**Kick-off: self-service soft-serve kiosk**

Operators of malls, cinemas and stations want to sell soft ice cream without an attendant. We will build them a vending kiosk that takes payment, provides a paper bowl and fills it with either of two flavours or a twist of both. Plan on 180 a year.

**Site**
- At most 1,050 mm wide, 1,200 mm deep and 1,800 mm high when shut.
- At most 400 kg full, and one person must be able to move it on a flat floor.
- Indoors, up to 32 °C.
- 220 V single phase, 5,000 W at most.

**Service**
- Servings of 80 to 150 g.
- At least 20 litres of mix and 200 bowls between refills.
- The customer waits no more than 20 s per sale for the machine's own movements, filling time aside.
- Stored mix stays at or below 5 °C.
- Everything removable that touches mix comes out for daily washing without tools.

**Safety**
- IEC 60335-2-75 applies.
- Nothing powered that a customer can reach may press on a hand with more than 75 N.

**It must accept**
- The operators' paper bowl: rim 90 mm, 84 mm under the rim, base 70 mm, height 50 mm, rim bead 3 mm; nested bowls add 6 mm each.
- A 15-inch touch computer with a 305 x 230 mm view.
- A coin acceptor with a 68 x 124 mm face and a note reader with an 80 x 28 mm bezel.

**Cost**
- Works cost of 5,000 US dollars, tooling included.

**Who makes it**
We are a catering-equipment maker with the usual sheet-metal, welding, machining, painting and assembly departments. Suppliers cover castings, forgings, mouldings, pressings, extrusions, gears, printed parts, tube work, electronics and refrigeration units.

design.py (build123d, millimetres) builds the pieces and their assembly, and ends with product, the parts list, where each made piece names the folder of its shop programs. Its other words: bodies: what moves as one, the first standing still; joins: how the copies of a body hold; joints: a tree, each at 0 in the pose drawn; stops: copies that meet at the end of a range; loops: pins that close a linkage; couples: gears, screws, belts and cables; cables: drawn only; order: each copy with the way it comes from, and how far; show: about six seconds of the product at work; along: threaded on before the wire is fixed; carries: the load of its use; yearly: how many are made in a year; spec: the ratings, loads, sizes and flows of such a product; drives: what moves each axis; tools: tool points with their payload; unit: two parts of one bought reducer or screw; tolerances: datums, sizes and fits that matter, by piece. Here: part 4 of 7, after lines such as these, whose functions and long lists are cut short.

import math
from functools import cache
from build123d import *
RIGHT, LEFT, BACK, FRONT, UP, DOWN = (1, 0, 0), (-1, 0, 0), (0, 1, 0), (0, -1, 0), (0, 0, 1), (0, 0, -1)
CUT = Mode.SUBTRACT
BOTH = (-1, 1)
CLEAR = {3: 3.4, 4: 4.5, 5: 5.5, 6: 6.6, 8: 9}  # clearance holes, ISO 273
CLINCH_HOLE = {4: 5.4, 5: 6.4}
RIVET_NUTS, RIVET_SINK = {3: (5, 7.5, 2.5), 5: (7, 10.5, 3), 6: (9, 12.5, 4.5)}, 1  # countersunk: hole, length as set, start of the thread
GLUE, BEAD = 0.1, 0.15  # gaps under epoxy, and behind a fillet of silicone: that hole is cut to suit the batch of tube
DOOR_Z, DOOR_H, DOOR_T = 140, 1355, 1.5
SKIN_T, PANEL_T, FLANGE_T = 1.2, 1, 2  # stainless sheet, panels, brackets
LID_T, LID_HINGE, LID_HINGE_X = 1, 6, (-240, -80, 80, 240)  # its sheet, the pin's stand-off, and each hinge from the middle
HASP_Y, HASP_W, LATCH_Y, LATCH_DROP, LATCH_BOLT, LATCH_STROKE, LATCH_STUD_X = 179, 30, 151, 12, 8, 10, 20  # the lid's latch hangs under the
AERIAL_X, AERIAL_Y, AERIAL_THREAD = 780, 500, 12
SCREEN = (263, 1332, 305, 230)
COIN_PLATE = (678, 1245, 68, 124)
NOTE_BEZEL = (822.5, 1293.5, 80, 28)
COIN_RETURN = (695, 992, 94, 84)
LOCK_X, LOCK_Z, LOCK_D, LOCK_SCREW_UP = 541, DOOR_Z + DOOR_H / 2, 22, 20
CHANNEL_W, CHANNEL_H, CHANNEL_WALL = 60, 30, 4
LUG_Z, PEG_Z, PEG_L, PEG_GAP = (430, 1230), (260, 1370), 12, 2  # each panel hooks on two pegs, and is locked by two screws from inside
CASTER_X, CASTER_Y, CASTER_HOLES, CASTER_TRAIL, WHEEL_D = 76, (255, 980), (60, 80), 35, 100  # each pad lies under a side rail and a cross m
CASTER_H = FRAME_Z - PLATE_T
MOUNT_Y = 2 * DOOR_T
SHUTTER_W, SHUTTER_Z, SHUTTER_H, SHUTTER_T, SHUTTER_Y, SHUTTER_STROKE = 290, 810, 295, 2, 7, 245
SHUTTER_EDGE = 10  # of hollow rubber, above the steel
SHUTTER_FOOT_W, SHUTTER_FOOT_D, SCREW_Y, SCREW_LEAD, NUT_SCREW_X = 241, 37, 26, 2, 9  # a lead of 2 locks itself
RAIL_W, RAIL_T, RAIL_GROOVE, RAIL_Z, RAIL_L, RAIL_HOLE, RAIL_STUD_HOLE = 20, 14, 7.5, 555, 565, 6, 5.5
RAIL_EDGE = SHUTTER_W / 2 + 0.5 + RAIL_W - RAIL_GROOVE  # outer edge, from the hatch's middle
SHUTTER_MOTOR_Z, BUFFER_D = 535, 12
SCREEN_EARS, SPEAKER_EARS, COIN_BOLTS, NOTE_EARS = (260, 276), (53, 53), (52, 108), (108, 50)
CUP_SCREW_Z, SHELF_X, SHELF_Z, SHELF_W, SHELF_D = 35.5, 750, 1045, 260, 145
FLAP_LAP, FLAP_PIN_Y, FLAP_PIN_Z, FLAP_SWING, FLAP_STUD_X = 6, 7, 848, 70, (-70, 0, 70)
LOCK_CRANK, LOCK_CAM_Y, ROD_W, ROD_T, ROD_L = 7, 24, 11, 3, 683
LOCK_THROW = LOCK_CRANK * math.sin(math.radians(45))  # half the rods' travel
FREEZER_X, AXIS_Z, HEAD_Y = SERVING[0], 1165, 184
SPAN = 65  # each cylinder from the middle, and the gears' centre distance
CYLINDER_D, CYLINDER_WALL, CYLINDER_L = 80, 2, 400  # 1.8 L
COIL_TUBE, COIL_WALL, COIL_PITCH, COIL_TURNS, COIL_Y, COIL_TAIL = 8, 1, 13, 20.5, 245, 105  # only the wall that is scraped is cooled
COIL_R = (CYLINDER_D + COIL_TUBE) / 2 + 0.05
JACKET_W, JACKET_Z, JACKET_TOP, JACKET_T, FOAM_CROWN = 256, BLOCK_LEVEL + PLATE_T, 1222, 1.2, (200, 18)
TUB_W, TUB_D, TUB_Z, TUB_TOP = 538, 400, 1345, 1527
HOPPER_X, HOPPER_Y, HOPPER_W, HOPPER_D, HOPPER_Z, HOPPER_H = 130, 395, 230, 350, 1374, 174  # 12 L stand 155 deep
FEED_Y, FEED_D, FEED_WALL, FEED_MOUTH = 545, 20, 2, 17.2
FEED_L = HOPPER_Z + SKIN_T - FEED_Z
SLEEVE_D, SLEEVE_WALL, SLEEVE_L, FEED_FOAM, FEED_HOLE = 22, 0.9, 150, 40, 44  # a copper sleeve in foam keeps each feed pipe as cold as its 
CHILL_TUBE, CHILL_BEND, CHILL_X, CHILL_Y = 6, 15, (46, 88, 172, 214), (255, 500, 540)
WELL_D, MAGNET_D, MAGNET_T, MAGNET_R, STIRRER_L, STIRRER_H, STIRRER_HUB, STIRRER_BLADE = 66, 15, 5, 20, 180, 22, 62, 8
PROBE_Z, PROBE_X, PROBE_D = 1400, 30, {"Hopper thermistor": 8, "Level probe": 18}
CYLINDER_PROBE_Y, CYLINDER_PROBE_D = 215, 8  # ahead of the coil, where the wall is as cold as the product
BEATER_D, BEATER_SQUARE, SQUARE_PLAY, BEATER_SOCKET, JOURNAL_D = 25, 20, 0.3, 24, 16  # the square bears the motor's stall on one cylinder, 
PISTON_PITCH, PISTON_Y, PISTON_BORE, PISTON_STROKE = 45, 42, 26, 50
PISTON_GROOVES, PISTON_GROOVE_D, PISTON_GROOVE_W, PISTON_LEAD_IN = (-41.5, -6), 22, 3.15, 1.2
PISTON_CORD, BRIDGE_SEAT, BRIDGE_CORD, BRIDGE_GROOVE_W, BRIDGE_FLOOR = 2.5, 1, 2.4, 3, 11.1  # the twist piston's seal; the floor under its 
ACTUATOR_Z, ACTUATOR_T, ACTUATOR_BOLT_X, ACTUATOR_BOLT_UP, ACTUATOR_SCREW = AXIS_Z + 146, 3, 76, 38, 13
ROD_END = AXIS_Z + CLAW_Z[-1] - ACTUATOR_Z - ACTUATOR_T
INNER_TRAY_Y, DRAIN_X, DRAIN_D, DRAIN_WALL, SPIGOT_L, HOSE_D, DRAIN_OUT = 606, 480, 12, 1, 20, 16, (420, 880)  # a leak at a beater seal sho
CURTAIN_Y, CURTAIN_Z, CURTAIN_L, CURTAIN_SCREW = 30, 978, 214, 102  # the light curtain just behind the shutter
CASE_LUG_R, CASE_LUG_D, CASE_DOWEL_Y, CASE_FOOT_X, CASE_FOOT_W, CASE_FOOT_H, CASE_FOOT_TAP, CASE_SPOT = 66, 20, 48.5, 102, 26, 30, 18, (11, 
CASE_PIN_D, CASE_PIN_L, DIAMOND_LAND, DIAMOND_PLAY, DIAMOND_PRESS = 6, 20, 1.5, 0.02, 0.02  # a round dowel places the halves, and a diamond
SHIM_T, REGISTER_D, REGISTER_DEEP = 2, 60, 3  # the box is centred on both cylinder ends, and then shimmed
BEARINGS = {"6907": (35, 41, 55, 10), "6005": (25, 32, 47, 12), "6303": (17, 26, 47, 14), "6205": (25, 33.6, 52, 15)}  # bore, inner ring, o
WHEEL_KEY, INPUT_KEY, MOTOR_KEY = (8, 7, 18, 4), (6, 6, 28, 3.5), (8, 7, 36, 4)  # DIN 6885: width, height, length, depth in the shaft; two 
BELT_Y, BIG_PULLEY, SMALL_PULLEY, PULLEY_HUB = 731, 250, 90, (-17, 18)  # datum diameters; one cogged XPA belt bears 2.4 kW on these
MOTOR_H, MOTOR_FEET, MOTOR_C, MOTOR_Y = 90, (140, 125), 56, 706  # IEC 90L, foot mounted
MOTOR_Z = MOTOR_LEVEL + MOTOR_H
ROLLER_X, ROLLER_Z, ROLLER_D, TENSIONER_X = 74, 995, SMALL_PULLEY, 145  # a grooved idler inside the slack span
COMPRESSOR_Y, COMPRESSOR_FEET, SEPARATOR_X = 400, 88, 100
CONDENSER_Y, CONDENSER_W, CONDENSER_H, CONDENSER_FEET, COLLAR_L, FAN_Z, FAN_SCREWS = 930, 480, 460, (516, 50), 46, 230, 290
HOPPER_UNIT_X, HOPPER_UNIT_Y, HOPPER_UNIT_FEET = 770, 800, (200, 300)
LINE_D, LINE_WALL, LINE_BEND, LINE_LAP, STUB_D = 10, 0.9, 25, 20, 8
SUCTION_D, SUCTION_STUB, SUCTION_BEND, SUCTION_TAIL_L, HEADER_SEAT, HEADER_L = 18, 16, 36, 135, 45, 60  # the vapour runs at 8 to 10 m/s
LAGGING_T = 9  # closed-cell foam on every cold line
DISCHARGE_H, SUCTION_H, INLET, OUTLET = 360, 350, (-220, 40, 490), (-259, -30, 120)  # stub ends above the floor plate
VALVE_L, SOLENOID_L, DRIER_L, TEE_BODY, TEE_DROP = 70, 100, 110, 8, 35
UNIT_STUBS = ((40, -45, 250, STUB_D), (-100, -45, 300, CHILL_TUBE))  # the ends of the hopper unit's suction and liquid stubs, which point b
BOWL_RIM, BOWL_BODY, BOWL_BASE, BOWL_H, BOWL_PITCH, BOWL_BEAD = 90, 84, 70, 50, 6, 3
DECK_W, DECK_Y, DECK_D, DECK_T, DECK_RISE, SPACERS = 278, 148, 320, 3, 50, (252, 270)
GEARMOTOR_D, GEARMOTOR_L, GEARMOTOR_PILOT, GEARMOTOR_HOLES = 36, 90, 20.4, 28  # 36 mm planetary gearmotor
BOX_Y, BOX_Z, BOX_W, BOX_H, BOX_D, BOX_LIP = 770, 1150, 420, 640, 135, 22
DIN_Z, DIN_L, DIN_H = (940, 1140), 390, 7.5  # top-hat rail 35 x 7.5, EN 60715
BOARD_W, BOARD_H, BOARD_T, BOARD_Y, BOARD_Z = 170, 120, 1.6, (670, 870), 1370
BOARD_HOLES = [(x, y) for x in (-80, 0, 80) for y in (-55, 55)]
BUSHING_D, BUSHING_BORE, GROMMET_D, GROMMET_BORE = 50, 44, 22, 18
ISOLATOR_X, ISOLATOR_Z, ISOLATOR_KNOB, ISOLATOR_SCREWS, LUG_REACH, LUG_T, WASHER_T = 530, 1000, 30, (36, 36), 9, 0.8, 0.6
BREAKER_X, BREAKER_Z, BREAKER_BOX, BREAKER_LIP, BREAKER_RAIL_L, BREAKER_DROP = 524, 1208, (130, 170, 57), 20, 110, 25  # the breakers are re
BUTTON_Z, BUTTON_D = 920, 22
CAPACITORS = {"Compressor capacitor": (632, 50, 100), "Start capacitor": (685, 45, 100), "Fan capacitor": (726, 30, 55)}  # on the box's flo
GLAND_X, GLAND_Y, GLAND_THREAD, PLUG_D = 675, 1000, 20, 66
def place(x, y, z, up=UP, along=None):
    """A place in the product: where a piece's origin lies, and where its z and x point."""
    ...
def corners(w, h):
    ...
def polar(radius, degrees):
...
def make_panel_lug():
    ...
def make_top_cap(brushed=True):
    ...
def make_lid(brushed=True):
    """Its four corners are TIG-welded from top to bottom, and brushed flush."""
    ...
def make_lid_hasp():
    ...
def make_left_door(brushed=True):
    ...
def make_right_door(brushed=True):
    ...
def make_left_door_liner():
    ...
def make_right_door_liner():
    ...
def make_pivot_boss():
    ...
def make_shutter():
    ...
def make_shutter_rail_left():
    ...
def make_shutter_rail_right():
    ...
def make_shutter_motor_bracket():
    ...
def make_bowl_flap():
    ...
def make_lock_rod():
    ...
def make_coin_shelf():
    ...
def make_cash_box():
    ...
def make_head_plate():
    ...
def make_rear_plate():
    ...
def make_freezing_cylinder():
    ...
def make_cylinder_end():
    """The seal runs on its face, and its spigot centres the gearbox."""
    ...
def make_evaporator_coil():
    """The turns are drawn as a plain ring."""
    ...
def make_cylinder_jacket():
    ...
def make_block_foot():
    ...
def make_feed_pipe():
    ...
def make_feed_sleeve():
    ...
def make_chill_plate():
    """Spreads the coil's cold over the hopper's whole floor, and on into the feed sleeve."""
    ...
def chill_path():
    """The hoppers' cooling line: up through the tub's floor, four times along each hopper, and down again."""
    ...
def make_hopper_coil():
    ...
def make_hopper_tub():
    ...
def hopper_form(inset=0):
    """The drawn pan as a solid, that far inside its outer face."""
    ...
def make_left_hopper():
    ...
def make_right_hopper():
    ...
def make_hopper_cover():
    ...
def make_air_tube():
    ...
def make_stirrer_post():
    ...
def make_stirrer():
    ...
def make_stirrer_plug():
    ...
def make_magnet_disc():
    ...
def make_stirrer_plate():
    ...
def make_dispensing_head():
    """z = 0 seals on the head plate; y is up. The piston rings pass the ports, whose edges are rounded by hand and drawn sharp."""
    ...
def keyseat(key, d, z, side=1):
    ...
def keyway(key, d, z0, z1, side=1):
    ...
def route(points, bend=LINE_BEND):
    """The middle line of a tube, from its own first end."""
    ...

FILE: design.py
@cache
def make_box_cover():
    with BuildPart() as part:
        slab(BOX_W + 2 * BOX_LIP, BOX_H, 0, SKIN_T, 4)
        bores("Box cover", AT["Box cover screw"], CLEAR[4] + 1)
        with BuildSketch():
            with Locations((0, -BOX_H / 2 + 45), (0, BOX_H / 2 - 45)):
                with GridLocations(14, 1, 22, 1):
                    SlotOverall(40, 4, rotation=90)
        extrude(amount=SKIN_T, mode=CUT)
    return part.part


@cache
def make_breaker_box():
    w, h, d = BREAKER_BOX
    with BuildPart() as part:
        tray(w, h, PANEL_T, (d,), (d,), (d, -BREAKER_LIP), (d, -BREAKER_LIP))
        bores("Breaker box", AT["Breaker box screw"], CLINCH_HOLE[4], 4)
        bores("Breaker box", AT["Breaker stud"], 4, 1, 3)
        bores("Breaker box", AT["Breaker bushing"], BUSHING_D, 3)
        bores("Breaker box", AT["Feed bushing"], GROMMET_D, 3)
    return part.part


def bare_board():
    with BuildPart() as part:
        slab(BOARD_W, BOARD_H, 0, BOARD_T)
        holes(3.2, 0, BOARD_T, BOARD_HOLES)
    return part.part


@cache
def make_vending_board():
    return bare_board()


@cache
def make_freezer_board():
    return bare_board()


# ============================================================ Standard parts

HEADS = {"ISO7380": {3: (5.7, 1.65, 2), 4: (7.6, 2.2, 2.5), 5: (9.5, 2.75, 3)}, "ISO4762": {3: (5.5, 3, 2.5), 4: (7, 4, 3), 5: (8.5, 5, 4), 6: (10, 6, 5), 8: (13, 8, 6)}}
NUTS = {4: (7, 3.2), 5: (8, 4.7), 6: (10, 5.2), 8: (13, 6.8)}
PITCH = {3: 0.5, 4: 0.7, 5: 0.8, 6: 1, 8: 1.25}


@cache
def make_screw(kind, d, length):
    with BuildPart() as part:
        shank = [(d - 1, -length), (d, 0.5 - length)]
        if kind == "ISO10642":
            turned(shank + [(d, -0.62 * d), (2.24 * d, 0)])
        elif kind in ("ISO4026", "ROD"):
            turned(shank + [(d, 0)])
        else:
            across, high, key = HEADS[kind][d]
            crown = [(across, 0.15 * high), (0.9 * across, 0.4 * high), (0.45 * across, high)] if kind == "ISO7380" else [(across, 0.9 * high), (0.9 * across, high)]
            turned(shank + [(d, 0), (across, 0)] + crown)
            hexagon(key, 0.45 * high, high, CUT)
    return part.part


@cache
def make_nut(d, insert=0):
    """insert: the height of a lock nut's nylon collar."""
    across, high = NUTS[d]
    with BuildPart() as part:
        hexagon(across, 0, high)
        if insert:
            turned([(0.94 * across, high), (0.8 * across, high + insert)])
        holes(d, 0, high + insert)
    return part.part


@cache
def make_pin(d, length, bore=0):
    """Studs, dowels, magnets, standoffs and buffers."""
    with BuildPart() as part:
        turned([(d, 0), (d, length)], bore)
    return part.part


@cache
def make_diamond_pin():
    """A round shank, and a head that is relieved to two lands, which face along x."""
    shank, head, seat, land = CASE_PIN_D + DIAMOND_PRESS, CASE_PIN_D - DIAMOND_PLAY, CASE_PIN_L / 2, DIAMOND_LAND / 2
    with BuildPart() as part:
        turned([(shank - 0.8, 0), (shank, 1), (shank, seat), (head, seat), (head, CASE_PIN_L - 2), (head - 1.2, CASE_PIN_L)])
        for s in BOTH:
            relief = outline([(-head / 2, s * land), (0, s * 3 * land), (head / 2, s * land), (head / 2, s * head), (-head / 2, s * head)])
            extrude(Pos(0, 0, seat) * relief, seat, dir=UP, mode=CUT)
    return part.part


@cache
def make_clinch_nut(d):
    with BuildPart() as part:
        turned([(CLINCH_HOLE[d], -0.9), (CLINCH_HOLE[d], 0), ({4: 7.9, 5: 8.7}[d], 0), ({4: 7.9, 5: 8.7}[d], 2)], d)
    return part.part


@cache
def make_rivet_nut(d):
    """The panel bears on its flush head. The bulge behind the wall is left off."""
    hole, length, start = RIVET_NUTS[d]
    with BuildPart() as part:
        turned([(hole, -length), (hole, -RIVET_SINK), (hole + 2 * RIVET_SINK, 0)], [(d, -length), (d, -start), (d + 0.6, -start), (d + 0.6, 0)])
    return part.part


@cache
def make_o_ring(bore, cord):
    with BuildPart() as part:
        Torus((bore + cord) / 2, cord / 2)
    return part.part


@cache
def make_bridge_seal():
    """Two flat-seated rings and two bars, moulded as one. Shut, the bars keep the flavours apart."""
    r = (PISTON_GROOVE_D + PISTON_CORD) / 2
    with BuildPart() as part:
        with BuildSketch(Plane.XZ):
            with Locations(*[(r, z) for z in PISTON_GROOVES]):
                Circle(PISTON_CORD / 2)
                Rectangle(PISTON_CORD / 2, BRIDGE_SEAT, align=(Align.MAX, Align.CENTER))
        revolve(axis=Axis.Z)
        rods(BRIDGE_CORD, *PISTON_GROOVES, [(0, s * r) for s in BOTH])
    return part.part


@cache
def make_bearing_ring(size, outer):
    bore, ring, outside, width = BEARINGS[size]
    race = [(ring, 0), (ring, 0.3 * width), (ring + 5, 0.3 * width), (ring + 5, 0.7 * width), (ring, 0.7 * width), (ring, width)]  # the balls are drawn as a rib
    if size in ("6005", "6205"):  # plain rings
        race = [race[0], race[-1]]
    with BuildPart() as part:
        turned([(outside, 0), (outside, width)], race) if outer else turned(race, bore)
    return part.part


@cache
def make_lip_seal(bore, outside, width):
    with BuildPart() as part:
        turned([(outside + 0.2, 0), (outside + 0.2, width)], [(bore + 3, 0), (bore, width / 2), (bore, width / 2 + 1), (bore + 3, width)])
    return part.part


@cache
def make_beater_seal():
    """V-ring V-25S, drawn free and fitted 9 +-0.8 wide. It is stretched on the shaft, and its lip stays bent on the cylinder's end as the beater floats."""
    with BuildPart() as part:
        turned([(33, 0), (33, 5.9), (29, 6.4), (38, 9.9), (37, 10.5)], [(BEATER_D - 0.6, 0), (BEATER_D - 0.6, 7.4), (27, 7.9)])
    return part.part


@cache
def make_key(key):
    with BuildPart() as part:
        with BuildSketch():
            SlotOverall(key[2], key[0])
        extrude(amount=key[1])
    return part.part


@cache
def make_shoulder_screw(d, length, thread, thread_length, head, high):
    """z = 0 is the shoulder."""
    with BuildPart() as part:
        turned([(thread, -thread_length), (thread, 0), (d, 0), (d, length), (head, length), (head, length + high)])
        hexagon(d / 2, length + high / 2, length + high, CUT)
    return part.part


# ============================================================ Bought units

@cache
def make_caster_fork():
    z = WHEEL_D / 2 - CASTER_H
    with BuildPart() as part:
        slab(CASTER_HOLES[0] + 24, CASTER_HOLES[1] + 22, -4, 0, 8)
        holes(CLEAR[8], -4, 0, corners(*CASTER_HOLES))
        rods(62, -22, -4)
        for x in (-21, 18):
            extrude(Plane.YZ.offset(x) * outline([(-22, -21), (CASTER_TRAIL - 6, z - 12, 8), (CASTER_TRAIL + 14, z - 8, 8), (22, -21)]), 3, dir=RIGHT)
        rods(10, -24, 24, on=place(0, CASTER_TRAIL, z, RIGHT))
        block(-16, 16, 20, 92, -21, -17, 4)  # brake pedal
    return part.part


@cache
def make_caster_wheel():
    with BuildPart() as part:
        turned([(22, -17.5), (22, -8), (74, -8), (74, -16), (WHEEL_D, -16, 5), (WHEEL_D, 16, 5), (74, 16), (74, 8), (22, 8), (22, 17.5)], 10.1)
    return part.part


def knuckle(d, x0, x1, bore=0):
    turned([(d, x0), (d, x1)], bore, on=place(0, 0, 0, RIGHT))


@cache
def make_lid_hinge_base():
    with BuildPart() as part:
        for s in BOTH:
            knuckle(10, *sorted((s * 15.2, s * 30)))
            block(*sorted((s * 15.2, s * 30)), 0, 8, -LID_HINGE, FLANGE_T - LID_HINGE)
        knuckle(5, -16, 16)
        block(-30, 30, 7, 28, -LID_HINGE, FLANGE_T - LID_HINGE)
        bores("Lid hinge base", AT["Hinge base screw"][:2], CLEAR[5])
    return part.part


@cache
def make_lid_hinge_leaf():
    with BuildPart() as part:
        block(-15, 15, -LID_HINGE, FLANGE_T - LID_HINGE, 0, 28)
        knuckle(10, -15, 15, 5.05)
        bores("Lid hinge leaf", AT["Hinge leaf screw"][:2], CLEAR[5])
    return part.part


@cache
def make_lid_latch():
    """z runs along the bolt, y down."""
    with BuildPart() as part:
        block(-10, 10, -LATCH_DROP, 9, -21, 21)
        block(-LATCH_STUD_X - 7, LATCH_STUD_X + 7, -LATCH_DROP, FLANGE_T - LATCH_DROP, -21, 21)
        holes(LATCH_BOLT + 0.2, -21, 21)
        holes(12.2, -LATCH_STROKE, 4)
        bores("Lid latch", AT["Latch stud"], CLEAR[4], 0, 5)
    return part.part

@cache
def make_lid_latch_bolt():
    r = LATCH_BOLT / 2
    with BuildPart() as part:
        turned([(18, -44, 2), (18, -36), (LATCH_BOLT, -32), (LATCH_BOLT, 0), (12, 0), (12, 4), (LATCH_BOLT, 4), (LATCH_BOLT, 33)])
        extrude(Plane.YZ * outline([(-r - 1, 25), (r, 34), (-r - 1, 34)]), r, both=True, mode=CUT)  # the hasp pushes it back as the lid shuts
    return part.part


@cache
def make_aerial():
    with BuildPart() as part:
        turned([(AERIAL_THREAD, -12), (AERIAL_THREAD, 0), (48, 0), (46, 15, 6)])
    return part.part


@cache
def make_aerial_nut():
    with BuildPart() as part:
        hexagon(17, 0, 4)
        holes(AERIAL_THREAD, 0, 4)
    return part.part


@cache
def make_flap_hinge_base():
    y = MOUNT_Y - FLAP_PIN_Y
    with BuildPart() as part:
        for s in BOTH:
            knuckle(8, *sorted((s * 40.2, s * 90)))
            block(*sorted((s * 40.2, s * 90)), y, y + FLANGE_T, 0, 8)
        knuckle(4, -41, 41)
        knuckle(6, -29, 29)  # the closing spring, drawn as a sleeve
        block(-90, 90, y, y + FLANGE_T, 6, 26)
        holes(CLEAR[4], 0, 8, [(x, 18) for x in FLAP_STUD_X], place(0, 0, 0, FRONT))
    return part.part


@cache
def make_flap_hinge_leaf():
    y = 2 * DOOR_T - FLAP_PIN_Y
    with BuildPart() as part:
        block(-90, 90, y, y + FLANGE_T, -26, -6)
        block(-40, 40, y, y + FLANGE_T, -8, -1)
        knuckle(8, -40, 40, 4.1)
        holes(6.4, -30, 30, on=place(0, 0, 0, RIGHT))  # room for the spring
        holes(CLEAR[4], 0, 8, [(x, -18) for x in FLAP_STUD_X], place(0, 0, 0, FRONT))
    return part.part


@cache
def make_touch_screen():
    with BuildPart() as part:
        slab(SCREEN[2] + 22, SCREEN_EARS[1] + 14, -FLANGE_T, 0, 3)
        slab(SCREEN[2] + 22, SCREEN[3] + 22, -30, DOOR_T, 3)
        slab(200, 150, -48, -30, 5)
        holes(CLEAR[4] + 0.5, -FLANGE_T, 0, corners(*SCREEN_EARS))
    return part.part


@cache
def make_speaker():
    with BuildPart() as part:
        slab(66, 66, -FLANGE_T, 0, 6)
        turned([(36, -28), (36, -16), (58, -FLANGE_T)])
        turned([(16, -10), (56, 0)], mode=CUT)
        holes(CLEAR[4] + 0.5, -FLANGE_T, 0, corners(*SPEAKER_EARS))
    return part.part


@cache
def make_limit_switch():
    with BuildPart() as part:
        block(-30, 6, -8, 8, -6, 0, 2)
        holes(CLEAR[4], -6, 0)
    return part.part


@cache
def make_reed_switch():
    with BuildPart() as part:
        slab(24, 14, 0, 6, 1)
        holes(CLEAR[3], 0, 6, [(s * 8, 0) for s in BOTH])
    return part.part


@cache
def make_door_magnet():
    with BuildPart() as part:
        slab(24, 14, 0, 6, 1)
    return part.part


@cache
def make_bowl_sensor():
    with BuildPart() as part:
        slab(34, 18, 0, 14, 2)
        holes(3, 0, 9, [(s * 12, 0) for s in BOTH])
    return part.part


@cache
def make_probe(d, reach=JACKET_Y + TUB_D - HOPPER_Y - HOPPER_D / 2):
    with BuildPart() as part:
        turned([(d, -reach), (d, 0), (d + 6, 0), (d + 6, 6), (7, 6), (7, 14)])
    return part.part


@cache
def make_curtain_strip(thick):
    with BuildPart() as part:
        slab(18, CURTAIN_L, 0, thick, 2)
        holes(3, 0, 8, [(0, s * CURTAIN_SCREW) for s in BOTH])
    return part.part


@cache
def make_shutter_edge():
    half, t = RAIL_EDGE - RAIL_W - 2, SHUTTER_T / 2
    with BuildPart() as part:
        extrude(Plane.YZ * outline([(-t, 0), (-t, -6), (-2.5, -6), (-2.5, SHUTTER_EDGE, 2), (2.5, SHUTTER_EDGE, 2), (2.5, -6), (t, -6), (t, 0)]), half, both=True)
        extrude(Plane.YZ * outline([(-1.5, 2, 1), (1.5, 2, 1), (1.5, SHUTTER_EDGE - 1, 1), (-1.5, SHUTTER_EDGE - 1, 1)]), half, both=True, mode=CUT)
    return part.part


@cache
def make_gearmotor():
    with BuildPart() as part:
        turned([(GEARMOTOR_D - 2, -GEARMOTOR_L), (GEARMOTOR_D - 2, -38), (GEARMOTOR_D, -38), (GEARMOTOR_D, 0), (20, 0), (20, 2)])
        turned([(14.2, -10.1), (14.2, -5.9), (8.1, -5.9), (8.1, 2)], mode=CUT)
        holes(3, -8, 0, [polar(GEARMOTOR_HOLES / 2, 45 + 90 * k) for k in range(4)])
    return part.part


@cache
def make_gearmotor_shaft():
    with BuildPart() as part:
        turned([(14, -10), (14, -6), (8, -6), (8, 22)])
        block(3, 5, -5, 5, 6, 22, mode=CUT)
    return part.part


@cache
def make_shutter_screw():
    with BuildPart() as part:
        turned([(14, -10), (14, -6), (8, -6), (8, SHUTTER_Z - SHUTTER_MOTOR_Z + 20)])
    return part.part


@cache
def make_shutter_nut():
    with BuildPart() as part:
        turned([(25, -6), (25, 0), (10.2, 0), (10.2, 10)], 8)
        holes(3, -6, 0, [(s * NUT_SCREW_X, 0) for s in BOTH])
    return part.part


@cache
def make_coin_acceptor():
    w, h = COIN_PLATE[2:]
    with BuildPart() as part:
        slab(w, h, 0, 4, 3)
        chamfer(part.edges().group_by(Axis.Z)[-1], 2.5)
        block(-20, 20, -8, 12, 4, 14, 9)  # reject button
        fillet(part.edges().group_by(Axis.Z)[-1], 2)
        holes(CLEAR[4], 0, 4, corners(*COIN_BOLTS))
        turned([(44, 4), (42, 8), (32, 12), (14, 14)], on=Pos(0, 37, 0))  # the coin guide
        block(-1.75, 1.75, 20, 54, -20, 14, mode=CUT)
        block(-12, 12, -53, -31, 4, 20, 3)  # the hook that catches a refused coin
        block(-19, 19, -50, 50, -122, 0)
        block(-1.75, 1.75, 20, 54, -40, 0, mode=CUT)
        block(-4, 4, -46, -12, -20, 16, 3, CUT)
        block(-2, 2, -50, -30, -100, -66, mode=CUT)  # taken coins fall into the change hopper
    return part.part


@cache
def make_note_reader():
    w, h = NOTE_BEZEL[2:]
    with BuildPart() as part:
        slab(w, h, 0, 6 + DOOR_T, 1)
        slab(NOTE_EARS[0] + 14, NOTE_EARS[1] + 16, -FLANGE_T, 0, 3)
        holes(CLEAR[4] + 0.5, -FLANGE_T, 0, corners(*NOTE_EARS))
        block(-44, 44, -40, 40, -120, -FLANGE_T, 3)
        block(-44, 44, 40, 175, -120, -45, 3)  # stacker
        extrude(Plane.YZ * outline([(-10, 6 + DOOR_T), (-3, -14), (0, -14), (10, 6 + DOOR_T)]), w / 2 - 4, both=True, mode=CUT)
    return part.part


@cache
def make_coin_return_cup():
    w, h = COIN_RETURN[2:]
    with BuildPart() as part:
        with BuildSketch():
            with BuildLine():
                for s in BOTH:
                    ThreePointArc((s * w / 2, s * (h / 2 - 7)), (0, s * h / 2), (-s * w / 2, s * (h / 2 - 7)))
                    Line((s * w / 2, h / 2 - 7), (s * w / 2, 7 - h / 2))
            make_face()
        extrude(amount=7)
        fillet(part.edges().filter_by(Axis.Z), 4)
        fillet(part.edges().group_by(Axis.Z)[-1], 2)
        slab(88, 56, -56, 0, 2)
        slab(83, 50, -53, 7, 2, CUT)
        extrude(Plane.YZ * outline([(-25, -53), (-25, -25), (5, -53)]), 42, both=True)  # the coins slide forward
        block(-42, 42, 10, 26, -8, -6)  # baffle
        block(-19, 19, 24, 28, -49, -23, mode=CUT)
        holes(3, 0, 5.5, [(0, s * CUP_SCREW_Z) for s in BOTH])
    return part.part


@cache
def make_change_hopper():
    with BuildPart() as part:
        slab(108, 120, 0, 128, 6)
        extrude(Plane.XZ * outline([(-51, 128), (-51, 90), (-20, 50), (20, 50), (51, 90), (51, 128)]), 56, both=True, mode=CUT)
        block(52, 68, 0, 40, 100, 128)  # overflow, into the cash box
        block(48, 68, 3, 37, 103, 128, mode=CUT)
        block(-17, 17, -53, -31, -24, 0)
        block(-15, 15, -51, -33, -24, 50, mode=CUT)
        holes(4, 0, 10, [(s * 38, 20) for s in BOTH])
    return part.part


@cache
def make_lock_body():
    with BuildPart() as part:
        turned([(LOCK_D, -20), (LOCK_D, 2), (LOCK_D - 3, 3)])
        block(-13, 13, -13, LOCK_SCREW_UP + 6, -DOOR_T - 5, -DOOR_T, 6)
        holes(13.1, -20, 3)
        holes(4, -8, 0, [(0, LOCK_SCREW_UP)])
    return part.part


@cache
def make_lock_barrel():
    with BuildPart() as part:
        turned([(LOCK_D, -LOCK_CAM_Y), (LOCK_D, -20.1), (13, -20.1), (13, 3)])
        block(-1, 1, -4.5, 4.5, -12, 3, mode=CUT)
        holes(3, -LOCK_CAM_Y, -20.5, [(s * LOCK_THROW, s * LOCK_THROW) for s in BOTH])
    return part.part


@cache
def make_cover_knob():
    with BuildPart() as part:
        turned([(14, 0), (12, 10), (30, 16, 2), (30, 24, 4)])
        holes(5, 0, 12)
    return part.part


@cache
def make_hand_nut():
    with BuildPart() as part:
        rods(18, 0, 14)
        rods(40, 14, 26)
        holes(16, 14, 26, [polar(23, 45 + 90 * k) for k in range(4)])
        holes(8, 0, 20)
    return part.part


@cache
def make_valve_actuator():
    with BuildPart() as part:
        turned([(38, 0), (38, 115), (34, 115), (34, 168), (30, 170)])
        holes(12.1, 0, 15)
        holes(18, 15, 21 + PISTON_STROKE)
        holes(4, 0, 10, [(s * ACTUATOR_SCREW, 0) for s in BOTH])
    return part.part


@cache
def make_valve_actuator_rod():
    with BuildPart() as part:
        turned([(6, ROD_END - 10), (6, ROD_END), (12, ROD_END), (12, 15), (17.8, 15), (17.8, 21)])
    return part.part


def pulley(datum, bore, key):
    """One A-section groove, a keyway and a set screw."""
    hub, rim = bore + 28, datum + 6.6
    web = [(hub, -4), (datum - 36, -4), (datum - 36, -10)] if datum > 100 else [(hub, -10)]
    half = [(hub, PULLEY_HUB[0])] + web + [(rim, -10), (rim, -6.6), (datum - 22, -1.7)]
    with BuildPart() as part:
        turned(half + [(d, -z) for d, z in half[:0:-1]] + [(hub, PULLEY_HUB[1])], bore)
        if datum > 100:
            holes(54, -4, 4, [polar(68, 60 * k) for k in range(6)])
        keyway(key, bore, *PULLEY_HUB)
        holes(6, 0, hub / 2 + 1, on=place(0, 0, 14, BACK))
    return part.part


@cache
def make_large_pulley():
    return pulley(BIG_PULLEY, 20, INPUT_KEY)


@cache
def make_small_pulley():
    return pulley(SMALL_PULLEY, 24, MOTOR_KEY)


@cache
def make_belt():
    """Round both pulleys and the tensioner's idler; y is down."""
    wheels = [(Vector(0, 0), BIG_PULLEY / 2), (Vector(ROLLER_X, AXIS_Z - ROLLER_Z), ROLLER_D / 2), (Vector(0, AXIS_Z - MOTOR_Z), SMALL_PULLEY / 2)]
    spans = []
    for (a, ra), (b, rb) in zip(wheels, wheels[1:] + wheels[:1]):
        out = (b - a).normalized().rotate(Axis.Z, -math.degrees(math.acos((ra - rb) / (b - a).length)))
        spans.append((a + out * ra, b + out * rb, out))
    edges = []
    for (start, end, out), (following, _, next_out), (middle, r) in zip(spans, spans[1:] + spans[:1], wheels[1:] + wheels[:1]):
        way = (end - start).normalized()
        edges += [Edge.make_line(start, end), Edge.make_tangent_arc(end, way, following)]
    start, end, out = spans[0]
    section = Face(Wire.make_polygon([start + out * u + Vector(0, 0, v) for u, v in ((3.3, -6.6), (3.3, 6.6), (-5.7, 3.52), (-5.7, -3.52))]))
    with BuildPart() as part:
        sweep(section, Wire(edges))
    return part.part


@cache
def make_belt_tensioner():
    x, y = ROLLER_X - TENSIONER_X, TENSIONER[2] - ROLLER_Z
    end = BELT_Y - TENSIONER[1]
    with BuildPart() as part:
        rods(30, 0, 22)
        with BuildSketch(Plane.XY.offset(16)):
            SlotCenterPoint((x / 2, y / 2), (0, 0), 24)
        extrude(amount=6)
        turned([(16, 22), (16, end - 11.1), (10, end - 11.1), (10, end + 11.1), (16, end + 11.1), (16, end + 14)], on=Pos(x, y, 0))
        holes(CLEAR[8], 0, 22)
    return part.part


@cache
def make_tensioner_roller():
    half = [(ROLLER_D + 6.6, -11), (ROLLER_D + 6.6, -6.6), (ROLLER_D - 22, -1.7)]
    with BuildPart() as part:
        turned(half + [(d, -z) for d, z in half[::-1]], 10.05)
    return part.part


@cache
def make_gearbox_shim():
    with BuildPart() as part:
        slab(CASE_FOOT_W, CHANNEL_W - 4, 0, SHIM_T, 2)
        holes(CLEAR[8], 0, SHIM_T, [(0, s * CASE_FOOT_H / 2) for s in BOTH])
    return part.part

@cache
def make_beater_motor():
    """z = 0 is the shaft's shoulder; y is down."""
    with BuildPart() as part:
        turned([(150, -290), (172, -275), (172, -215), (150, -215), (150, -35), (160, -35), (160, -14), (70, -4), (70, 0)])
        for a in range(-195, 16, 15):
            extrude(Pos(0, 0, -210) * Rot(0, 0, a) * outline([(70, -2), (86, -1), (86, 1), (70, 2)]), 172, dir=UP)
        for s in BOTH:
            block(*sorted((s * 40, s * 86)), MOTOR_H - 10, MOTOR_H, -MOTOR_C - MOTOR_FEET[1] - 16, -MOTOR_C + 16)
            block(*sorted((s * 40, s * 52)), 50, MOTOR_H - 10, -MOTOR_C - MOTOR_FEET[1] - 16, -MOTOR_C + 16)
        bores("Beater motor", AT["Motor nut"], 10)
        block(-140, -70, -50, 20, -170, -60, 6)  # terminals and capacitors
        holes(25.1, -250, 0)
    return part.part


@cache
def make_beater_motor_rotor():
    with BuildPart() as part:
        turned([(25, -250), (25, 0), (24, 0), (24, 49), (22, 50)])
        keyseat(MOTOR_KEY, 24, BELT_Y - MOTOR_Y + 1)
    return part.part


def stub(x, y, z0, z1, d=STUB_D):
    rods(d, z0, z1, [(x, y)])
    holes(d - 2 * COIL_WALL, z0, z1, [(x, y)])


@cache
def make_compressor():
    feet = [polar(COMPRESSOR_FEET, a) for a in (60, 180, 300)]
    with BuildPart() as part:
        turned([(134, 12, 10), (134, 325, 25)])
        extrude(Pos(0, 0, 14) * outline([(*polar(COMPRESSOR_FEET + 36, a), 18) for a in (60, 180, 300)]), 4, dir=UP)
        rods(28, 0, 24, feet)  # grommets with steel sleeves
        holes(CLEAR[6], 0, 24, feet)
        turned([(60, 130, 14), (60, 310, 14)], on=Pos(SEPARATOR_X, 0, 0))  # liquid separator
        block(60, SEPARATOR_X, -10, 10, 250, 275)
        swept(rounded_path([(SEPARATOR_X, 0, 132), (SEPARATOR_X, 0, 80), (60, 0, 80)], radius=20), 14)
        block(-20, 20, -58, -22, 315, 350, 5)  # terminal cover
        stub(0, 0, 325, DISCHARGE_H)
        stub(SEPARATOR_X, 0, 310, SUCTION_H, SUCTION_STUB)
    return part.part


@cache
def make_condenser():
    w = CONDENSER_W / 2
    with BuildPart() as part:
        block(-w, w, -60, 80, 0, CONDENSER_H)
        block(2 - w, w - 2, -54, 0, 2, CONDENSER_H - 2, mode=CUT)
        holes(360, -60, -50, on=place(0, 0, FAN_Z, BACK))
        with Locations((0, 40, CONDENSER_H / 2)):  # one fin in ten is drawn
            with GridLocations(20, 1, 23, 1):
                Box(12, 82, CONDENSER_H - 20, mode=CUT)
        block(-w, w, 80, 80 + COLLAR_L, 0, CONDENSER_H)  # the collar leads the warm air to the rear panel
        block(2 - w, w - 2, 80, 80 + COLLAR_L, 2, CONDENSER_H - 2, mode=CUT)
        for z in range(40, CONDENSER_H, 64):
            rods(10, -w - 8, w + 8, on=place(0, 40, z, RIGHT))
        for s in BOTH:
            block(*sorted((s * w, s * (w + 28))), 0, 80, 0, 3)
        holes(CLEAR[6] + 1, 0, 3, [(x, y + 40) for x, y in corners(*CONDENSER_FEET)])
        bores("Condenser", AT["Fan screw, thread lock"], 5)
        stub(*INLET[:2], CONDENSER_H, INLET[2])
        rods(10, CONDENSER_H, CONDENSER_H + 12, [(-INLET[0], INLET[1])])
        block(OUTLET[0] - 7, -w, OUTLET[1] - 7, OUTLET[1] + 7, 70, 84)
        stub(*OUTLET[:2], 84, OUTLET[2])
    return part.part


@cache
def make_condenser_fan():
    with BuildPart() as part:
        turned([(96, 4), (96, 70, 8)])
        for a in (45, 135):
            extrude(Rot(0, 0, a) * outline([(-215, -8), (215, -8), (215, 8), (-215, 8)]), 4, dir=UP)
        for d in range(130, 380, 40):
            turned([(d + 4, 1), (d + 4, 3)], d - 4)
        holes(CLEAR[5], 0, 4, corners(FAN_SCREWS, FAN_SCREWS))
        holes(12.1, 0, 40)
    return part.part


@cache
def make_fan_impeller():
    with BuildPart() as part:
        turned([(70, -42), (70, -8), (12, -8), (12, 40)])
        for a in range(0, 360, 72):
            extrude(Rot(0, 0, a) * Pos(0, 0, -26) * Rot(20, 0, 0) * outline([(25, -16), (165, -46, 15), (165, 46, 15), (25, 16)]), 0.75, both=True)
    return part.part


@cache
def make_hopper_condensing_unit():
    w, d = HOPPER_UNIT_FEET
    with BuildPart() as part:
        slab(w + 24, d + 24, 0, 3, 8)
        holes(CLEAR[6] + 1, 0, 3, corners(w, d))
        turned([(100, 3), (150, 20, 20), (150, 170, 55)], on=Pos(0, -75, 0))
        block(-105, 105, 70, 130, 3, 215)
        rods(190, 40, 70, on=place(0, 0, 110, BACK))
        rods(70, 5, 40, on=place(0, 0, 110, BACK))
        rods(24, 3, 170, [(UNIT_STUBS[1][0], UNIT_STUBS[1][1] - 45)])  # receiver and drier
        for x, y, z, d in UNIT_STUBS:
            swept(rounded_path([(x, y - 45, 150), (x, y - 45, z), (x, y, z)], radius=20), d, COIL_WALL)
    return part.part


@cache
def make_expansion_valve(inlet=STUB_D):
    with BuildPart() as part:
        turned([(inlet, -VALVE_L), (inlet, -45), (18, -45), (18, -15), (LINE_D, -15), (LINE_D, LINE_LAP)], [(4, -VALVE_L), (4, 0), (STUB_D + 0.2, 0), (STUB_D + 0.2, LINE_LAP)])
        turned([(12, 5), (12, 22), (38, 24), (38, 30), (14, 34)], on=place(0, 0, -30, BACK))
    return part.part


@cache
def make_solenoid_valve():
    with BuildPart() as part:
        turned([(STUB_D, -SOLENOID_L), (STUB_D, -60), (24, -60), (24, -30), (LINE_D, -30), (LINE_D, LINE_LAP)], [(4, -SOLENOID_L), (4, 0), (STUB_D + 0.2, 0), (STUB_D + 0.2, LINE_LAP)])
        block(-16, 16, 8, 56, -61, -29, 4)  # coil
    return part.part


@cache
def make_suction_header():
    """Takes one coil from above and the other from the side."""
    side = place(0, 0, -TEE_DROP, LEFT)
    with BuildPart() as part:
        turned([(SUCTION_D, -HEADER_L), (SUCTION_D, -15), (LINE_D, -5), (LINE_D, LINE_LAP)])
        rods(LINE_D + 2, 0, SUCTION_D, on=side)
        turned([(SUCTION_STUB + 0.2, -HEADER_L), (SUCTION_STUB + 0.2, -HEADER_SEAT), (14, -HEADER_SEAT), (14, -15), (6, -5), (6, 0), (STUB_D + 0.2, 0), (STUB_D + 0.2, LINE_LAP)], mode=CUT)
        turned([(STUB_D + 0.2, 0), (STUB_D + 0.2, LINE_D), (LINE_D + 0.2, LINE_D), (LINE_D + 0.2, SUCTION_D)], mode=CUT, on=side)
    return part.part


@cache
def make_lagging(name, half=None):
    """A slit sleeve, or on short stubs two half shells, glued shut round the line after the leak test."""
    d, bend = (SUCTION_D, SUCTION_BEND) if name == "Suction lagging" else (LINE_D, LINE_BEND)
    with BuildPart() as part:
        swept(route(LAGGING[name], bend), d + 2 * LAGGING_T, LAGGING_T - GLUE)
        if d == SUCTION_D:
            bores(name, [AT["Suction header"][0] * place(0, 0, -TEE_DROP, LEFT)], LINE_D + 2.2, 0, d + 1)
        if half:
            split(bisect_by=Plane.XZ, keep=half)
    return part.part


@cache
def make_drain_hose():
    with BuildPart() as part:
        swept(route(DRAIN, 3 * HOSE_D), HOSE_D, (HOSE_D - DRAIN_D) / 2)
    return part.part


@cache
def make_hose_clip():
    with BuildPart() as part:
        turned([(HOSE_D + 1.2, 0), (HOSE_D + 1.2, 8)], HOSE_D - 0.4)
        for s in BOTH:
            block(7.5, 17, *sorted((s * 3, s * 3.8)), 0, 8)
    return part.part


@cache
def make_tee():
    reach = TEE_BODY + LINE_LAP
    with BuildPart() as part:
        slab(2 * TEE_BODY, LINE_D, -TEE_BODY, LINE_D / 2)
        for d, mode in ((STUB_D, Mode.ADD), (STUB_D - 2 * COIL_WALL, CUT)):
            rods(d, -reach, reach, mode=mode, on=place(0, 0, 0, RIGHT))
            rods(d - 0.2 * (mode == CUT), -reach, 0 if mode == CUT else -TEE_BODY, mode=mode)
    return part.part


@cache
def make_filter_drier():
    with BuildPart() as part:
        turned([(STUB_D, -DRIER_L), (STUB_D, 22 - DRIER_L), (26, 32 - DRIER_L), (26, -18), (LINE_D, -8), (LINE_D, LINE_LAP)], [(6, -DRIER_L), (6, 0), (STUB_D + 0.2, 0), (STUB_D + 0.2, LINE_LAP)])
    return part.part


@cache
def make_pressure_switch():
    with BuildPart() as part:
        hexagon(14, 0, 16)
        rods(24, 16, 50)
        holes(10, 0, 13)
    return part.part


@cache
def make_deck_spacer():
    with BuildPart() as part:
        hexagon(8, 0, DECK_RISE)
        rods(5, -8, 0)
        holes(5, DECK_RISE - 12, DECK_RISE)
    return part.part


@cache
def make_bowls(count):
    """Paper bowls, nested: only the lowest has its floor."""
    rims = [p for z in range(BOWL_H, BOWL_H + count * BOWL_PITCH, BOWL_PITCH) for p in ((BOWL_BODY, z - BOWL_BEAD), (BOWL_RIM, z - BOWL_BEAD), (BOWL_RIM, z), (BOWL_BODY, z))]
    top = rims[-1][1]
    with BuildPart() as part:
        turned([(BOWL_BASE, 0)] + rims)
        turned([(BOWL_BASE - 1, 3), (BOWL_BODY - 1, BOWL_H - BOWL_BEAD), (BOWL_BODY - 1, top)], mode=CUT)
    return part.part


@cache
def make_din_rail(length):
    with BuildPart() as part:
        half = [(13.5, 0), (13.5, DIN_H - 1), (17.5, DIN_H - 1), (17.5, DIN_H), (12.5, DIN_H), (12.5, 1)]
        extrude(Plane.YZ * outline(half + [(-y, z) for y, z in half[::-1]]), length / 2, both=True)
        holes(CLEAR[4] + 0.5, 0, 1, [(s * (length / 2 - 10), 0) for s in BOTH])
    return part.part


@cache
def make_device(name):
    """A unit that clips on the top-hat rail."""
    w, h, d = DEVICES[name][2:]
    with BuildPart() as part:
        slab(w, h, 0, 0.7 * d)
        slab(w, 0.6 * h, 0.7 * d, d)
        for s in BOTH:
            block(-w / 2, w / 2, *sorted((s * 17.5, s * 22)), -3, 0)
            block(-w / 2, w / 2, *sorted((s * 17, s * 17.5)), -3, -1)
    return part.part


@cache
def make_isolator():
    with BuildPart() as part:
        slab(48, 48, -56, 0, 4)
        rods(ISOLATOR_KNOB, 0, 8)
        slab(8, ISOLATOR_KNOB - 4, 8, 22, 3)
        holes(4, -10, 0, corners(*ISOLATOR_SCREWS))
    return part.part


@cache
def make_service_button():
    with BuildPart() as part:
        turned([(BUTTON_D, -30), (BUTTON_D, 0), (BUTTON_D + 6, 0), (BUTTON_D + 6, 3), (16, 3), (16, 6)])
    return part.part


@cache
def make_button_nut():
    with BuildPart() as part:
        hexagon(26, 0, 4)
        holes(BUTTON_D, 0, 4)
    return part.part


@cache
def make_capacitor(name):
    _, d, h = CAPACITORS[name]
    with BuildPart() as part:
        turned([(8, -12), (8, 0), (d, 0), (d, h, 3)])
    return part.part


@cache
def make_earth_lug():
    with BuildPart() as part:
        rods(10, 0, LUG_T)
        block(0, LUG_REACH, -2.5, 2.5, 0, LUG_T)
        rods(5.5, 0, 14, [(LUG_REACH, 0)])
        holes(5.3, 0, LUG_T)
    return part.part


@cache
def make_mains_plug():
    """IEC 60309, two poles and earth, 32 A, with its cord grip and bend sleeve."""
    with BuildPart() as part:
        turned([(57, -90), (57, -44), (PLUG_D, -44), (PLUG_D, -30), (54, 15), (36, 22), (32, 40), (15, 40), (12, 55)])
        holes(50, -90, -45)
        for d, a in ((8, 270), (6, 30), (6, 150)):
            rods(d, -89, -45, [polar(12.5, a)])
    return part.part


@cache
def make_bushing(d, bore):
    with BuildPart() as part:
        turned([(d, -6), (d, 0), (d + 5, 0), (d + 5, 2)], bore)
    return part.part


@cache
def make_mains_gland():
    with BuildPart() as part:
        hexagon(24, 0, 6)
        turned([(GLAND_THREAD, -9), (GLAND_THREAD, 8), (24, 8), (24, 22, 5)])
        holes(10, -9, 22)
    return part.part


@cache
def make_gland_nut():
    with BuildPart() as part:
        hexagon(26, 0, 5)
        holes(GLAND_THREAD, 0, 5)
    return part.part


@cache
def make_cylinder_foam():
    """Polyurethane, poured round the coils and, in a mould, round the feed pipes right up into the tub."""
    x, h, (crown, rise) = JACKET_W / 2 - JACKET_T, JACKET_TOP - JACKET_Z, FOAM_CROWN
    feed, tub = FEED_Y - JACKET_Y - JACKET_L / 2, TUB_Z - JACKET_Z
    with BuildPart() as part:
        extrude(Plane.XZ * outline([(-x, JACKET_T, JACKET_T), (x, JACKET_T, JACKET_T), (x, h), (crown / 2, h), (crown / 2, h + rise),
                                    (-crown / 2, h + rise), (-crown / 2, h), (-x, h)]), JACKET_L / 2, both=True)
        block(-crown / 2, crown / 2, feed - FEED_FOAM, JACKET_L / 2, h + rise, tub)
        rods(FEED_HOLE, tub, tub + JACKET_T, [(s * SPAN, feed) for s in BOTH])
        bores("Cylinder foam", AT["Feed sleeve"], SLEEVE_D, 0, SLEEVE_L)
        bores("Cylinder foam", AT["Cylinder thermistor"], CYLINDER_PROBE_D + GLUE, 40)
        bores("Cylinder foam", AT["Freezing cylinder"], CYLINDER_D, 0, CYLINDER_L)
        bores("Cylinder foam", AT["Evaporator coil"], 2 * COIL_R + COIL_TUBE + 0.2, COIL_TUBE, COIL_PITCH * COIL_TURNS + COIL_TUBE)
        bores("Cylinder foam", [place(x, y, AXIS_Z) for x, y in COIL_TAILS], COIL_TUBE + 1, COIL_TAIL, 0)
        bores("Cylinder foam", AT["Feed pipe"], FEED_D, 10, FEED_L)
    return part.part


@cache
def make_hopper_foam():
    """Polyurethane, poured round the hoppers."""
    floor, pan, plate = HOPPER_Z - TUB_Z, hopper_form(), make_chill_plate()
    with BuildPart() as part:
        slab(TUB_W - 2 * JACKET_T, TUB_D - 2 * JACKET_T, JACKET_T, TUB_TOP - TUB_Z)
        chamfer(part.edges().group_by(Axis.Z)[0], JACKET_T)
        for at in seen_from("Hopper foam", AT["Left hopper"] + AT["Right hopper"]):
            add(at * pan, mode=CUT)
        for at in seen_from("Hopper foam", AT["Chill plate"]):
            add(at * plate, mode=CUT)
        bores("Hopper foam", AT["Stirrer motor"], WELL_D, 0, floor + 4)
        bores("Hopper foam", AT["Tub clinch nut"], 10, 1, 8)
        bores("Hopper foam", AT["Feed sleeve"], SLEEVE_D + 0.4, 0, SLEEVE_L + 1)
        for name, d in PROBE_D.items():
            bores("Hopper foam", AT[name], d + GLUE, 25)
        coil = seen_from("Hopper foam", AT["Hopper coil"])[0]
        swept(coil * rounded_path(chill_path(), radius=CHILL_BEND), CHILL_TUBE + 1, mode=CUT)
    return part.part


if __name__ == "__main__":
    assembly = Compound(children=[
        *[at * make_post() for at in AT["Post"]],  # Post
        *[at * make_cross_rail() for at in AT["Cross rail"]],  # Cross rail
        *[at * make_side_rail() for at in AT["Side rail"]],  # Side rail
        *[at * make_inner_post() for at in AT["Inner post"]],  # Inner post
        AT["Long caster bearer"][0] * make_long_caster_bearer(),  # Long caster bearer-1
        AT["Short caster bearer"][0] * make_short_caster_bearer(),  # Short caster bearer-1
        *[at * make_bearer_rail() for at in AT["Bearer rail"]],  # Bearer rail
        *[at * make_block_bearer() for at in AT["Block bearer"]],  # Block bearer
        AT["Gearbox bearer"][0] * make_gearbox_bearer(),  # Gearbox bearer-1
        *[at * make_motor_bearer() for at in AT["Motor bearer"]],  # Motor bearer
        *[at * make_bowl_bearer() for at in AT["Bowl bearer"]],  # Bowl bearer
        AT["Floor plate"][0] * make_floor_plate(),  # Floor plate-1
        *[at * make_caster_pad() for at in AT["Caster pad"]],  # Caster pad
        *[at * make_caster_fork() for at in AT["Caster fork"]],  # Caster fork
        *[at * make_caster_wheel() for at in AT["Caster wheel"]],  # Caster wheel
        *[at * make_screw("ISO4762", 8, 12) for at in AT["Caster screw"]],  # Caster screw
        *[at * make_lower_pivot_plate() for at in AT["Lower pivot plate"]],  # Lower pivot plate
        *[at * make_upper_pivot_plate() for at in AT["Upper pivot plate"]],  # Upper pivot plate
        AT["Lower keeper"][0] * make_lower_keeper(),  # Lower keeper-1
        AT["Upper keeper"][0] * make_upper_keeper(),  # Upper keeper-1
        *[at * make_pivot_pin() for at in AT["Pivot pin"]],  # Pivot pin
        AT["Left panel"][0] * make_left_panel(),  # Left panel-1
        AT["Right panel"][0] * make_right_panel(),  # Right panel-1
        AT["Rear panel"][0] * make_rear_panel(),  # Rear panel-1
        *[at * make_pin(10, WASHER_T, 5.3) for at in AT["Panel washer"]],  # Panel washer
        *[at * make_screw("ISO7380", 5, 10) for at in AT["Panel screw"]],  # Panel screw
        *[at * make_panel_lug() for at in AT["Panel lug"]],  # Panel lug
        *[at * make_pin(5, PEG_L) for at in AT["Panel peg"]],  # Panel peg
        *[at * make_screw("ISO7380", 5, 12) for at in AT["Lug screw"]],  # Lug screw
        AT["Top cap"][0] * make_top_cap(),  # Top cap-1
        *[at * make_screw("ISO7380", 5, 10) for at in AT["Cap screw"]],  # Cap screw
        AT["Lid"][0] * make_lid(),  # Lid-1
        *[at * make_lid_hinge_base() for at in AT["Lid hinge base"]],  # Lid hinge base
        *[at * make_lid_hinge_leaf() for at in AT["Lid hinge leaf"]],  # Lid hinge leaf
        *[at * make_screw("ISO7380", 5, 8) for at in AT["Hinge base screw"]],  # Hinge base screw
        *[at * make_screw("ISO7380", 5, 10) for at in AT["Hinge leaf screw"]],  # Hinge leaf screw
        *[at * make_clinch_nut(5) for at in AT["Cap clinch nut"]],  # Cap clinch nut
        *[at * make_nut(5, 1.5) for at in AT["Hinge leaf nut"]],  # Hinge leaf nut
        AT["Lid hasp"][0] * make_lid_hasp(),  # Lid hasp-1
        AT["Lid latch"][0] * make_lid_latch(),  # Lid latch-1
        AT["Lid latch bolt"][0] * make_lid_latch_bolt(),  # Lid latch bolt-1
        *[at * make_pin(4, 8) for at in AT["Latch stud"]],  # Latch stud
        *[at * make_nut(4) for at in AT["Latch nut"]],  # Latch nut
        AT["Aerial"][0] * make_aerial(),  # Aerial-1
        AT["Aerial nut"][0] * make_aerial_nut(),  # Aerial nut-1
        AT["Left door"][0] * make_left_door(),  # Left door-1
        *[at * make_pivot_boss() for at in AT["Left pivot boss"]],  # Left pivot boss
        *[at * make_pivot_boss() for at in AT["Right pivot boss"]],  # Right pivot boss
        AT["Left door liner"][0] * make_left_door_liner(),  # Left door liner-1
        AT["Right door liner"][0] * make_right_door_liner(),  # Right door liner-1
        AT["Touch screen"][0] * make_touch_screen(),  # Touch screen-1
        *[at * make_speaker() for at in AT["Speaker"]],  # Speaker
        AT["Shutter"][0] * make_shutter(),  # Shutter-1
        AT["Shutter edge"][0] * make_shutter_edge(),  # Shutter edge-1
        AT["Shutter rail left"][0] * make_shutter_rail_left(),  # Shutter rail left-1
        AT["Shutter rail right"][0] * make_shutter_rail_right(),  # Shutter rail right-1
        *[at * make_pin(4, 25) for at in AT["Rail stud"]],  # Rail stud
        *[at * make_pin(4, 30) for at in AT["Switch stud"]],  # Switch stud
        *[at * make_limit_switch() for at in AT["Limit switch"]],  # Limit switch
        *[at * make_nut(4, 1.8) for at in AT["Rail nut"]],  # Rail nut
        AT["Shutter motor bracket"][0] * make_shutter_motor_bracket(),  # Shutter motor bracket-1
        AT["Shutter motor"][0] * make_gearmotor(),  # Shutter motor-1
        AT["Shutter screw"][0] * make_shutter_screw(),  # Shutter screw-1
        *[at * make_screw("ISO7380", 3, 8) for at in AT["Shutter motor screw, thread lock"]],  # Shutter motor screw, thread lock
        AT["Shutter nut"][0] * make_shutter_nut(),  # Shutter nut-1
        *[at * make_screw("ISO7380", 3, 8) for at in AT["Shutter nut screw"]],  # Shutter nut screw
        *[at * make_pin(BUFFER_D, 14, 4) for at in AT["Shutter buffer"]],  # Shutter buffer
        *[at * make_pin(4, 8) for at in AT["Left door stud"]],  # Left door stud
        *[at * make_nut(4) for at in AT["Left door nut"]],  # Left door nut
        *[at * make_door_magnet() for at in AT["Door magnet"]],  # Door magnet
        AT["Right door"][0] * make_right_door(),  # Right door-1
        AT["Coin acceptor"][0] * make_coin_acceptor(),  # Coin acceptor-1
        *[at * make_screw("ISO7380", 4, 10) for at in AT["Coin acceptor bolt"]],  # Coin acceptor bolt
        *[at * make_nut(4) for at in AT["Coin acceptor nut"]],  # Coin acceptor nut
        AT["Note reader"][0] * make_note_reader(),  # Note reader-1
        AT["Coin return cup"][0] * make_coin_return_cup(),  # Coin return cup-1
        *[at * make_screw("ISO7380", 3, 6) for at in AT["Cup screw"]],  # Cup screw
        AT["Coin shelf"][0] * make_coin_shelf(),  # Coin shelf-1
        AT["Change hopper"][0] * make_change_hopper(),  # Change hopper-1
        *[at * make_screw("ISO7380", 4, 10) for at in AT["Change hopper screw"]],  # Change hopper screw
        AT["Cash box"][0] * make_cash_box(),  # Cash box-1
        AT["Flap hinge base"][0] * make_flap_hinge_base(),  # Flap hinge base-1
        AT["Flap hinge leaf"][0] * make_flap_hinge_leaf(),  # Flap hinge leaf-1
        AT["Bowl flap"][0] * make_bowl_flap(),  # Bowl flap-1
        *[at * make_pin(4, 8) for at in AT["Right door stud"]],  # Right door stud
        *[at * make_nut(4) for at in AT["Right door nut"]],  # Right door nut
        *[at * make_pin(4, 8) for at in AT["Flap stud"]],  # Flap stud
        *[at * make_nut(4, 1.8) for at in AT["Flap nut"]],  # Flap nut
        AT["Flap switch"][0] * make_reed_switch(),  # Flap switch-1
        AT["Flap magnet"][0] * make_door_magnet(),  # Flap magnet-1
        AT["Lock body"][0] * make_lock_body(),  # Lock body-1
        AT["Lock barrel"][0] * make_lock_barrel(),  # Lock barrel-1
        AT["Lock screw"][0] * make_screw("ISO7380", 4, 8),  # Lock screw-1
        *[at * make_lock_rod() for at in AT["Lock rod"]],  # Lock rod
        *[at * make_shoulder_screw(4, ROD_T + 0.5, 3, 3, 7, 3) for at in AT["Lock crank pin"]],  # Lock crank pin
        AT["Head plate"][0] * make_head_plate(),  # Head plate-1
        AT["Dispensing head"][0] * make_dispensing_head(),  # Dispensing head-1
        AT["Rear plate"][0] * make_rear_plate(),  # Rear plate-1
        *[at * make_freezing_cylinder() for at in AT["Freezing cylinder"]],  # Freezing cylinder
        *[at * make_cylinder_end() for at in AT["Cylinder end"]],  # Cylinder end
        *[at * make_beater_seal() for at in AT["Beater seal"]],  # Beater seal
        *[at * make_evaporator_coil() for at in AT["Evaporator coil"]],  # Evaporator coil
        AT["Cylinder jacket"][0] * make_cylinder_jacket(),  # Cylinder jacket-1
        AT["Cylinder foam"][0] * make_cylinder_foam(),  # Cylinder foam-1
        *[at * make_block_foot() for at in AT["Block foot"]],  # Block foot
        *[at * make_screw("ISO4762", 8, 12) for at in AT["Block screw"]],  # Block screw
        *[at * make_feed_pipe() for at in AT["Feed pipe"]],  # Feed pipe
        *[at * make_feed_sleeve() for at in AT["Feed sleeve"]],  # Feed sleeve
        *[at * make_probe(CYLINDER_PROBE_D, JACKET_TOP + FOAM_CROWN[1] - AXIS_Z - CYLINDER_D / 2) for at in AT["Cylinder thermistor"]],  # Cylinder thermistor
        AT["Hopper tub"][0] * make_hopper_tub(),  # Hopper tub-1
        AT["Hopper foam"][0] * make_hopper_foam(),  # Hopper foam-1
        AT["Left hopper"][0] * make_left_hopper(),  # Left hopper-1
        AT["Right hopper"][0] * make_right_hopper(),  # Right hopper-1
        *[at * make_chill_plate() for at in AT["Chill plate"]],  # Chill plate
        AT["Hopper coil"][0] * make_hopper_coil(),  # Hopper coil-1
        *[at * make_hopper_cover() for at in AT["Hopper cover"]],  # Hopper cover
        *[at * make_cover_knob() for at in AT["Cover knob"]],  # Cover knob
        *[at * make_screw("ISO7380", 5, 10) for at in AT["Cover screw"]],  # Cover screw
        *[at * make_air_tube() for at in AT["Air tube"]],  # Air tube
        *[at * make_o_ring(13, 2) for at in AT["Air tube ring"]],  # Air tube ring
        *[at * make_stirrer_post() for at in AT["Stirrer post"]],  # Stirrer post
        *[at * make_stirrer() for at in AT["Stirrer"]],  # Stirrer
        *[at * make_pin(MAGNET_D, MAGNET_T) for at in AT["Stirrer magnet"]],  # Stirrer magnet
        *[at * make_stirrer_plug() for at in AT["Stirrer plug"]],  # Stirrer plug
        *[at * make_stirrer_plate() for at in AT["Stirrer plate"]],  # Stirrer plate
        *[at * make_gearmotor() for at in AT["Stirrer motor"]],  # Stirrer motor
        *[at * make_gearmotor_shaft() for at in AT["Stirrer motor shaft"]],  # Stirrer motor shaft
        *[at * make_magnet_disc() for at in AT["Magnet disc"]],  # Magnet disc
        *[at * make_pin(MAGNET_D, MAGNET_T) for at in AT["Drive magnet"]],  # Drive magnet
        *[at * make_screw("ISO4026", 4, 6) for at in AT["Disc set screw"]],  # Disc set screw
        *[at * make_screw("ISO7380", 3, 8) for at in AT["Stirrer motor screw, thread lock"]],  # Stirrer motor screw, thread lock
        *[at * make_screw("ISO7380", 4, 8) for at in AT["Stirrer plate screw"]],  # Stirrer plate screw
